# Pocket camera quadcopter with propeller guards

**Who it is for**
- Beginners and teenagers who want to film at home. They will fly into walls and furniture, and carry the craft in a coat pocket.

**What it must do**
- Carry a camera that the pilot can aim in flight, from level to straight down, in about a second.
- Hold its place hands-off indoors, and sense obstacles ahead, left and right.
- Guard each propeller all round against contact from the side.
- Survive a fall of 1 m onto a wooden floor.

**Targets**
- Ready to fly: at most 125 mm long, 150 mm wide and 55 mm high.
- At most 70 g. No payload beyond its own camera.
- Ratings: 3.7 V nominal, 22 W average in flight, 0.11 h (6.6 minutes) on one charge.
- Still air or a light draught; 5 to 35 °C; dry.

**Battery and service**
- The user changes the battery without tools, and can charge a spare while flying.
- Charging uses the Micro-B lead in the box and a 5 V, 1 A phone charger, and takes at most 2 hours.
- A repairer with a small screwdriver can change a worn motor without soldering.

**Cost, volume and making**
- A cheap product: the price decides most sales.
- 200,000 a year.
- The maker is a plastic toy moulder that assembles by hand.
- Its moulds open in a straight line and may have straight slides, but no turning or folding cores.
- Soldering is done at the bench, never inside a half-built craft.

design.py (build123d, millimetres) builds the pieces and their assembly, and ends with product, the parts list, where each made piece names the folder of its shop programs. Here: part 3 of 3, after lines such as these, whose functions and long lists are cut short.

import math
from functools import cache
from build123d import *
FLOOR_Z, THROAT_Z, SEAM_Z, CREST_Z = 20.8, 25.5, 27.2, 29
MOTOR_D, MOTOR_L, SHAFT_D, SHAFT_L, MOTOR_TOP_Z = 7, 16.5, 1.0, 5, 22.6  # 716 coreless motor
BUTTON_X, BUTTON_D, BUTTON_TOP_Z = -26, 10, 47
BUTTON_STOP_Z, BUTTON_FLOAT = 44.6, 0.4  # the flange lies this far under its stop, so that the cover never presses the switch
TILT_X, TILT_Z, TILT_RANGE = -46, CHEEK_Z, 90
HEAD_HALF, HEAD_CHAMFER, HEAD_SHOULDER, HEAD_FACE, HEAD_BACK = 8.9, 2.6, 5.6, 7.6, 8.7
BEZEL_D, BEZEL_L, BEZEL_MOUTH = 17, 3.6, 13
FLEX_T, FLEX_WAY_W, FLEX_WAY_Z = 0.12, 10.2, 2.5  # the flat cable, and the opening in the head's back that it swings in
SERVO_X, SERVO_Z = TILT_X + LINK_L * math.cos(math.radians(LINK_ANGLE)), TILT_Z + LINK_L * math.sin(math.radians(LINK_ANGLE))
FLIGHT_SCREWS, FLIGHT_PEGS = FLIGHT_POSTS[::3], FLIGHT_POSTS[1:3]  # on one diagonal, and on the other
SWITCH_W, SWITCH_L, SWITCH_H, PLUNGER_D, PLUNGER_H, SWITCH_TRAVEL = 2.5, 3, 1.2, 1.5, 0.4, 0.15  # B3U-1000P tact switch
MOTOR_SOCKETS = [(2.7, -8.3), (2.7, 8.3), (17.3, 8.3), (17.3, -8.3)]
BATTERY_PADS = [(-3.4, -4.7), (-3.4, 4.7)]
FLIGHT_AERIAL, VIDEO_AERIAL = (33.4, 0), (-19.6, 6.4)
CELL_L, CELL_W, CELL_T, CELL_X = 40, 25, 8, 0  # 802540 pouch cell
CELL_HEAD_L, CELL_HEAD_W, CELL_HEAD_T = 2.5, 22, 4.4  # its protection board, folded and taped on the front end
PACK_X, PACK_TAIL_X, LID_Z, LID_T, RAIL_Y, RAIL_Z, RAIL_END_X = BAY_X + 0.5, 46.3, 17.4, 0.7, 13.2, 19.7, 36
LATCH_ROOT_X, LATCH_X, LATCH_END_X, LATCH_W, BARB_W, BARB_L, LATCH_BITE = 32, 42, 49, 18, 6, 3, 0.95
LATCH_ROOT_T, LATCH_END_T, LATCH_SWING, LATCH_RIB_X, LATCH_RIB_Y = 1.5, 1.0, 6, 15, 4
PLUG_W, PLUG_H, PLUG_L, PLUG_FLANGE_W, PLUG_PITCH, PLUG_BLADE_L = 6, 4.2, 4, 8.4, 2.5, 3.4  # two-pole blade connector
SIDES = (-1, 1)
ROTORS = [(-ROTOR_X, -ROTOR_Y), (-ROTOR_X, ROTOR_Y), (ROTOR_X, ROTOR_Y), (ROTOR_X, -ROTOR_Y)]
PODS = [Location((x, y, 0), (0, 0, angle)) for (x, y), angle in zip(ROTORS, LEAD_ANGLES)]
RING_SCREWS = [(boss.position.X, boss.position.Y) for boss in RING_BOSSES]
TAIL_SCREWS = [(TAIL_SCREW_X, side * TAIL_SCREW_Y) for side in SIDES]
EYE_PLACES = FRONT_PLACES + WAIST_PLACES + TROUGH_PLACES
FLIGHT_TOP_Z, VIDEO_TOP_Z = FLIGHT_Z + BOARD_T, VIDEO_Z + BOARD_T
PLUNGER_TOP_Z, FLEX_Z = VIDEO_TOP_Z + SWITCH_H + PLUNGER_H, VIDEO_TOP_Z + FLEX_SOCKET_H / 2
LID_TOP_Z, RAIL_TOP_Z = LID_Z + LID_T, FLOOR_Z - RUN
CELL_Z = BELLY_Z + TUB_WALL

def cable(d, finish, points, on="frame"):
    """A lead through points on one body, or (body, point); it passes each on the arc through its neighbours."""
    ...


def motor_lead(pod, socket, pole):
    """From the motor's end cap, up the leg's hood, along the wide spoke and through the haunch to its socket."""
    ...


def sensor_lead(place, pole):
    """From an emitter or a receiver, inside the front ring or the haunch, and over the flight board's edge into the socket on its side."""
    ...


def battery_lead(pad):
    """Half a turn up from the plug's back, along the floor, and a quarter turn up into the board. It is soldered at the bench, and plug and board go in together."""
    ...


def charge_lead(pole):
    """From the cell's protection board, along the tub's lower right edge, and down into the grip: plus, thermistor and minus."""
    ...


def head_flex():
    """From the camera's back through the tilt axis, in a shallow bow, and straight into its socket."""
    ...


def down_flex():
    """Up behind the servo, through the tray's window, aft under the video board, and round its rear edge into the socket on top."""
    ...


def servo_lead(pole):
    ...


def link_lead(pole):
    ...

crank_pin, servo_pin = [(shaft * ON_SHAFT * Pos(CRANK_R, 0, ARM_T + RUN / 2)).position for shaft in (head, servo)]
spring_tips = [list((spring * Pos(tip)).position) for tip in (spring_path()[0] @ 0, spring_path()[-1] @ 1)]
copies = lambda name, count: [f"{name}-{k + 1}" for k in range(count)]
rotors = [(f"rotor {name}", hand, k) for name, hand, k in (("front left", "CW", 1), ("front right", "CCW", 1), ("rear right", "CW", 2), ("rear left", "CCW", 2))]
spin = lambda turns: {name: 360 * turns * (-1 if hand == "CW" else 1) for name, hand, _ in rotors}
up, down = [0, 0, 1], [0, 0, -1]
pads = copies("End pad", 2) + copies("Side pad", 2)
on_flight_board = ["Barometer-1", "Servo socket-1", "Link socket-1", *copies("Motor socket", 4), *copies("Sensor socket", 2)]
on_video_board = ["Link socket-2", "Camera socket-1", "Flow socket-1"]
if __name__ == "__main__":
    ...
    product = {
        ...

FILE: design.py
        "joins": [
            *[[f"Motor {hand}-{k}", "Lower frame-1", "press"] for _, hand, k in rotors],
            *[[f"Propeller {hand}-{k}", f"Motor shaft {hand}-{k}", "press"] for _, hand, k in rotors],
            *[[name, "Lower frame-1", "snap"] for name in copies("Leg", 4)],
            *[[f"Foot-{k}", f"Leg-{k}", "snap"] for k in (1, 2, 3, 4)],
            ["Nose cover-1", "Upper shell-1", "snap"],
            *[[name, "Head front-1", "glue"] for name in ("Head back-1", "Bezel-1", "Camera module-1")],
            ["Tilt arm-1", "Head front-1", "press"],
            *[[name, "Flight board-1", "solder"] for name in on_flight_board],
            *[[name, "Video board-1", "solder"] for name in on_video_board + ["Power switch-1"]],
            ["USB socket-1", "Charge board-1", "solder"],
            ["Barometer foam-1", "Flight board-1", "glue"], ["Camera foam-1", "Flow camera-1", "glue"], ["Charger foam-1", "USB socket-1", "glue"],
            *[[name, "Cell-1", "glue"] for name in pads + ["Cell foam-1"]],
            ["Battery lid-1", "Battery tub-1", "snap"],
        ],
        "joints": [
            *[{"name": name, "type": "hinge", "on": "frame", "moves": name, "at": [x, y, MOTOR_TOP_Z], "axis": up} for (name, _, _), (x, y) in zip(rotors, ROTORS)],
            {"name": "camera tilt", "type": "hinge", "on": "frame", "moves": "servo arm", "at": [SERVO_X, 0, SERVO_Z], "axis": [0, -1, 0], "range": [0, TILT_RANGE]},
            # the link and the head don't turn all round: the parallelogram takes both through the servo's range
            {"name": "link pin", "type": "hinge", "on": "servo arm", "moves": "link", "at": list(servo_pin), "axis": [0, -1, 0]},
            {"name": "trunnions", "type": "hinge", "on": "frame", "moves": "head", "at": [TILT_X, 0, TILT_Z], "axis": [0, -1, 0]},
            # the button lies on the switch by its weight, and the dome in the switch lifts both back
            {"name": "power button", "type": "slide", "on": "frame", "moves": "button", "at": [BUTTON_X, 0, BUTTON_STOP_Z], "axis": down, "range": [-BUTTON_FLOAT, SWITCH_TRAVEL], "holds_by": "hand"},
            {"name": "switch", "type": "slide", "on": "frame", "moves": "plunger", "at": [BUTTON_X, 0, PLUNGER_TOP_Z], "axis": down, "range": [0, SWITCH_TRAVEL], "holds_by": ["Switch plunger-1", "Power switch-1"]},
            {"name": "battery", "type": "slide", "on": "frame", "moves": "battery", "at": [PACK_X, 0, RAIL_Z], "axis": [1, 0, 0], "range": [-0.3, 52], "comes_out": True, "after": {"latch": LATCH_SWING}, "holds_by": ["Battery lid-1", "Lower frame-1"]},
        ],
        "limbs": [{"name": "latch", "of": "Battery lid-1", "box": [[LATCH_ROOT_X + 0.5, -LATCH_W / 2 - 0.5, LID_TOP_Z + 0.5], [LATCH_END_X + 1, LATCH_W / 2 + 0.5, FLOOR_Z + 2]],
                   "at": [LATCH_ROOT_X, 0, RAIL_TOP_Z - LATCH_ROOT_T / 2], "axis": [0, 1, 0], "range": [0, LATCH_SWING]}],
        "followers": [{"joint": "switch", "between": ["Switch plunger-1", "Power button-1"], "toward": -1}],
        "stops": [
            {"joint": "power button", "at": -BUTTON_FLOAT, "between": ["Power button-1", "Nose cover-1"]},
            {"joint": "switch", "at": SWITCH_TRAVEL, "between": ["Switch plunger-1", "Power switch-1"]},
            {"joint": "battery", "at": -0.3, "between": ["Battery socket-1", "Battery plug-1"]},
        ],
        "loops": [{"between": ["link", "head"], "at": list(crank_pin), "axis": [0, -1, 0]}],
        "springs": [{"copy": "Tilt spring-1", "from": ["frame", spring_tips[0]], "to": ["head", spring_tips[1]]}],
        # A rotor takes 0.65 mN m at 27000 rpm in a hover. With the cell's sag (60 milliohms), full throttle lifts 1.6 times the weight on a full cell and 1.4 times at 3.7 V.
        "drives": [
            *[{"joint": name, "by": [f"Motor {hand}-{k}", f"Motor shaft {hand}-{k}"], "rated": 0.0008, "peak": 0.002, "speed": 45000 * 6} for name, hand, k in rotors],
            {"joint": "camera tilt", "by": ["Servo-1", "Servo output-1"], "rated": 0.008, "peak": 0.02, "speed": 90},
        ],
        "tools": [{"on": "Camera module-1", "at": [TILT_X - HEAD_FACE - BEZEL_L, 0, TILT_Z], "payload_kg": 0}],
        "balances": True,
        # Rail VBAT: the cell, 3.7 V, 5.6 A in a hover and 8.7 A at full throttle, through its protection board, the blade connector and two 22 AWG leads to the flight board.
        #   Motors, each 1.3 A in a hover and 2.05 A at full throttle: flight board Q1 to Q4 with 3 A flywheel diodes and 20 milliohm shunts, 3 A sockets J3 to J6, two 28 AWG leads each.
        #   The controller reads each shunt, and cuts a motor that takes over 3 A for 0.1 s, as a blocked one does (5 A). Stop: it drops all four gates.
        #   Tilt servo, 0.3 A: flight board J7, three leads. Video board, 0.45 A at its peaks: flight board J8, six leads (supply, ground, two serial lines, button, enable).
        # Rail 3.0 V: flight board U5, 60 mA: controller, inertial sensor, barometer, radio; three infrared emitters and three receivers, two leads each, on J9 and J10.
        # Rail 3.3 V: video board U2, a buck-boost converter that gives 2 A down to a cell of 2.5 V: WiFi processor (350 mA while it sends, 200 on average) and lamps.
        # Rail 2.8 V: video board U3, 60 mA: the head's camera on J1 and the flow camera on J2, by their flat cables.
        # Rail 5 V: the pack's USB socket, 0.67 A: charge board U1, three leads to the cell (plus, minus, and the thermistor, which stops the charge over 45 C).
        # The power button closes SW1 on the video board and wakes the controller, whose enable line switches on U2 and the servo's supply, Q5, and feeds the infrared receivers.
        "cables": [
            *[cable(0.65, colour, motor_lead(pod, at, -pole * math.copysign(1, at[1]))) for pod, at, (_, hand, _) in zip(PODS, MOTOR_SOCKETS, rotors) for pole, colour in zip(SIDES, ("red", "blue") if hand == "CW" else ("white", "black"))],
            *[cable(0.4, colour, sensor_lead(place, -pole * math.copysign(1, place.position.Y))) for place in EYE_PLACES for pole, colour in zip(SIDES, ("black", "red"))],
            *[cable(1.2, colour, battery_lead(pad)) for pad, colour in zip(BATTERY_PADS, ("red", "black"))],
            *[cable(1.2, colour, [(x, side * PLUG_PITCH / 2, z) for x, z in ((CELL_X - 0.7, CELL_Z + CELL_HEAD_T), (CELL_X - 1.6, LID_Z - PLUG_H / 2 - 0.6), (PACK_X + PLUG_L, LID_Z - PLUG_H / 2))], "battery") for side, colour in zip(SIDES, ("red", "black"))],
            *[cable(0.6, colour, charge_lead(pole), "battery") for pole, colour in enumerate(("red", "yellow", "black"))],
            *[cable(0.5, colour, servo_lead(pole)) for pole, colour in zip((-1, 0, 1), ("brown", "red", "orange"))],
            *[cable(0.6, colour, link_lead(pole)) for pole, colour in enumerate(("red", "black", "yellow", "green", "white", "blue"))],
            cable(FLEX_T, "#b8651b", head_flex()), cable(FLEX_T, "#b8651b", down_flex()),
            cable(0.6, "grey", [(*FLIGHT_AERIAL, FLIGHT_TOP_Z), (*FLIGHT_AERIAL, FLIGHT_TOP_Z + 3), (31, -0.5, 32), (26, -5, 33), (17, -5.6, 36.5), (9, -5.6, 38.6)]),
            cable(0.6, "white", [(*VIDEO_AERIAL, VIDEO_TOP_Z), (*VIDEO_AERIAL, VIDEO_TOP_Z + 2), (-18, 4, 38.4), (-15.5, -3, 39.5), (-11, -7.5, 39.5), (-1, -8, 39.5)]),
        ],
        "order": [
            {"put": ["Lower frame-1"]},
            *[{"put": [f"Motor {hand}-{k}", f"Motor shaft {hand}-{k}"], "from": down, "travel": 25} for _, hand, k in rotors],
            {"put": copies("Leg", 4), "from": down, "travel": 15},
            {"put": copies("Foot", 4), "from": down, "travel": 5},
            {"put": ["Flow camera-1", *copies("Infrared emitter", 3), *copies("Infrared receiver", 3)], "from": up, "travel": 30},
            {"put": ["Camera foam-1"], "from": up, "travel": 20},
            {"group": "flight board", "steps": [
                {"put": ["Flight board-1"]},
                {"put": on_flight_board, "from": up, "travel": 8},
                {"put": ["Barometer foam-1"], "from": up, "travel": 8}]},
            # the battery plug hangs on the board by its leads; the motors and sensors are plugged in from above once the board is screwed down
            {"put": ["@flight board", "Battery plug-1"], "from": up, "travel": 25},
            {"put": copies("Board screw", len(FLIGHT_SCREWS)), "from": up, "travel": 15},
            {"put": ["Servo-1", "Servo output-1"], "from": up, "travel": 20},
            {"put": ["Board tray-1"], "from": up, "travel": 30},
            {"group": "camera head", "steps": [
                {"put": ["Head front-1"]},
                {"put": ["Camera module-1"], "from": [1, 0, 0], "travel": 14},
                {"put": ["Head back-1"], "from": [1, 0, 0], "travel": 8},
                {"put": ["Lens window-1"], "from": [-1, 0, 0], "travel": 5},
                {"put": ["Bezel-1"], "from": [-1, 0, 0], "travel": 6},
                {"put": ["Tilt arm-1"], "from": [0, 1, 0], "travel": 5},
                {"put": ["Tilt spring-1"], "from": [0, -1, 0], "travel": 5}]},
            {"put": ["@camera head"], "from": up, "travel": 20},
            {"put": ["Tilt link-1"], "path": [[0, 1.6, 0], [0, 0, 20]]},
            {"group": "video board", "steps": [
                {"put": ["Video board-1"]},
                {"put": ["Power switch-1", "Switch plunger-1"], "from": up, "travel": 5},
                {"put": on_video_board, "from": up, "travel": 5}]},
            {"put": ["@video board"], "from": up, "travel": 15},
            {"put": copies("Tray screw", 2), "from": up, "travel": 20},
            # both flat cables are pushed into the sockets on top of the board, in the open, before the insert goes over the front one
            {"put": ["Nose insert-1"], "from": up, "travel": 15},
            {"put": ["Upper shell-1"], "from": up, "travel": 25},
            {"put": copies("Shell screw", len(RING_SCREWS + TAIL_SCREWS)), "from": down, "travel": 28},
            {"put": ["Power button-1"], "from": up, "travel": 14},
            {"put": ["Nose cover-1"], "from": up, "travel": 20},
            {"put": copies("Cheek screw", 2), "from": down, "travel": 38},
            {"put": copies("Propeller CW", 2) + copies("Propeller CCW", 2), "from": up, "travel": 25},
            {"group": "charge board", "steps": [{"put": ["Charge board-1"]}, *[{"put": [name], "from": up, "travel": 8} for name in ("USB socket-1", "Charger foam-1")]]},
            {"group": "cell", "steps": [
                {"put": ["Cell-1"]},
                *[{"put": [name], "from": way, "travel": 5} for name, way in zip(pads, ([-1, 0, 0], [1, 0, 0], [0, -1, 0], [0, 1, 0]))]]},
            {"group": "battery", "steps": [
                {"put": ["Battery tub-1"]},
                {"put": ["@charge board"], "from": up, "travel": 16},
                {"put": ["@cell"], "from": up, "travel": 12},
                {"put": ["Battery socket-1"], "from": up, "travel": 12},
                {"put": ["Cell foam-1"], "from": up, "travel": 5},
                {"put": ["Battery lid-1"], "from": up, "travel": 5}]},
            {"put": ["@battery"], "from": [1, 0, 0], "travel": 66},
        ],
        "show": [
            {"move": {"power button": SWITCH_TRAVEL}, "seconds": 0.3},
            {"move": {"power button": 0}, "light": True, "seconds": 0.3},
            {"move": spin(3), "seconds": 1.4, "steady": True},
            {"move": {**spin(10), "camera tilt": TILT_RANGE}, "seconds": 2, "steady": True},
            {"move": {**spin(17), "camera tilt": 0}, "seconds": 2, "steady": True},
        ],
        "spec": {"size": [113, 136, 47], "grams": 55, "volts": 3.7, "watts": 22, "run_hours": 0.11},
    }
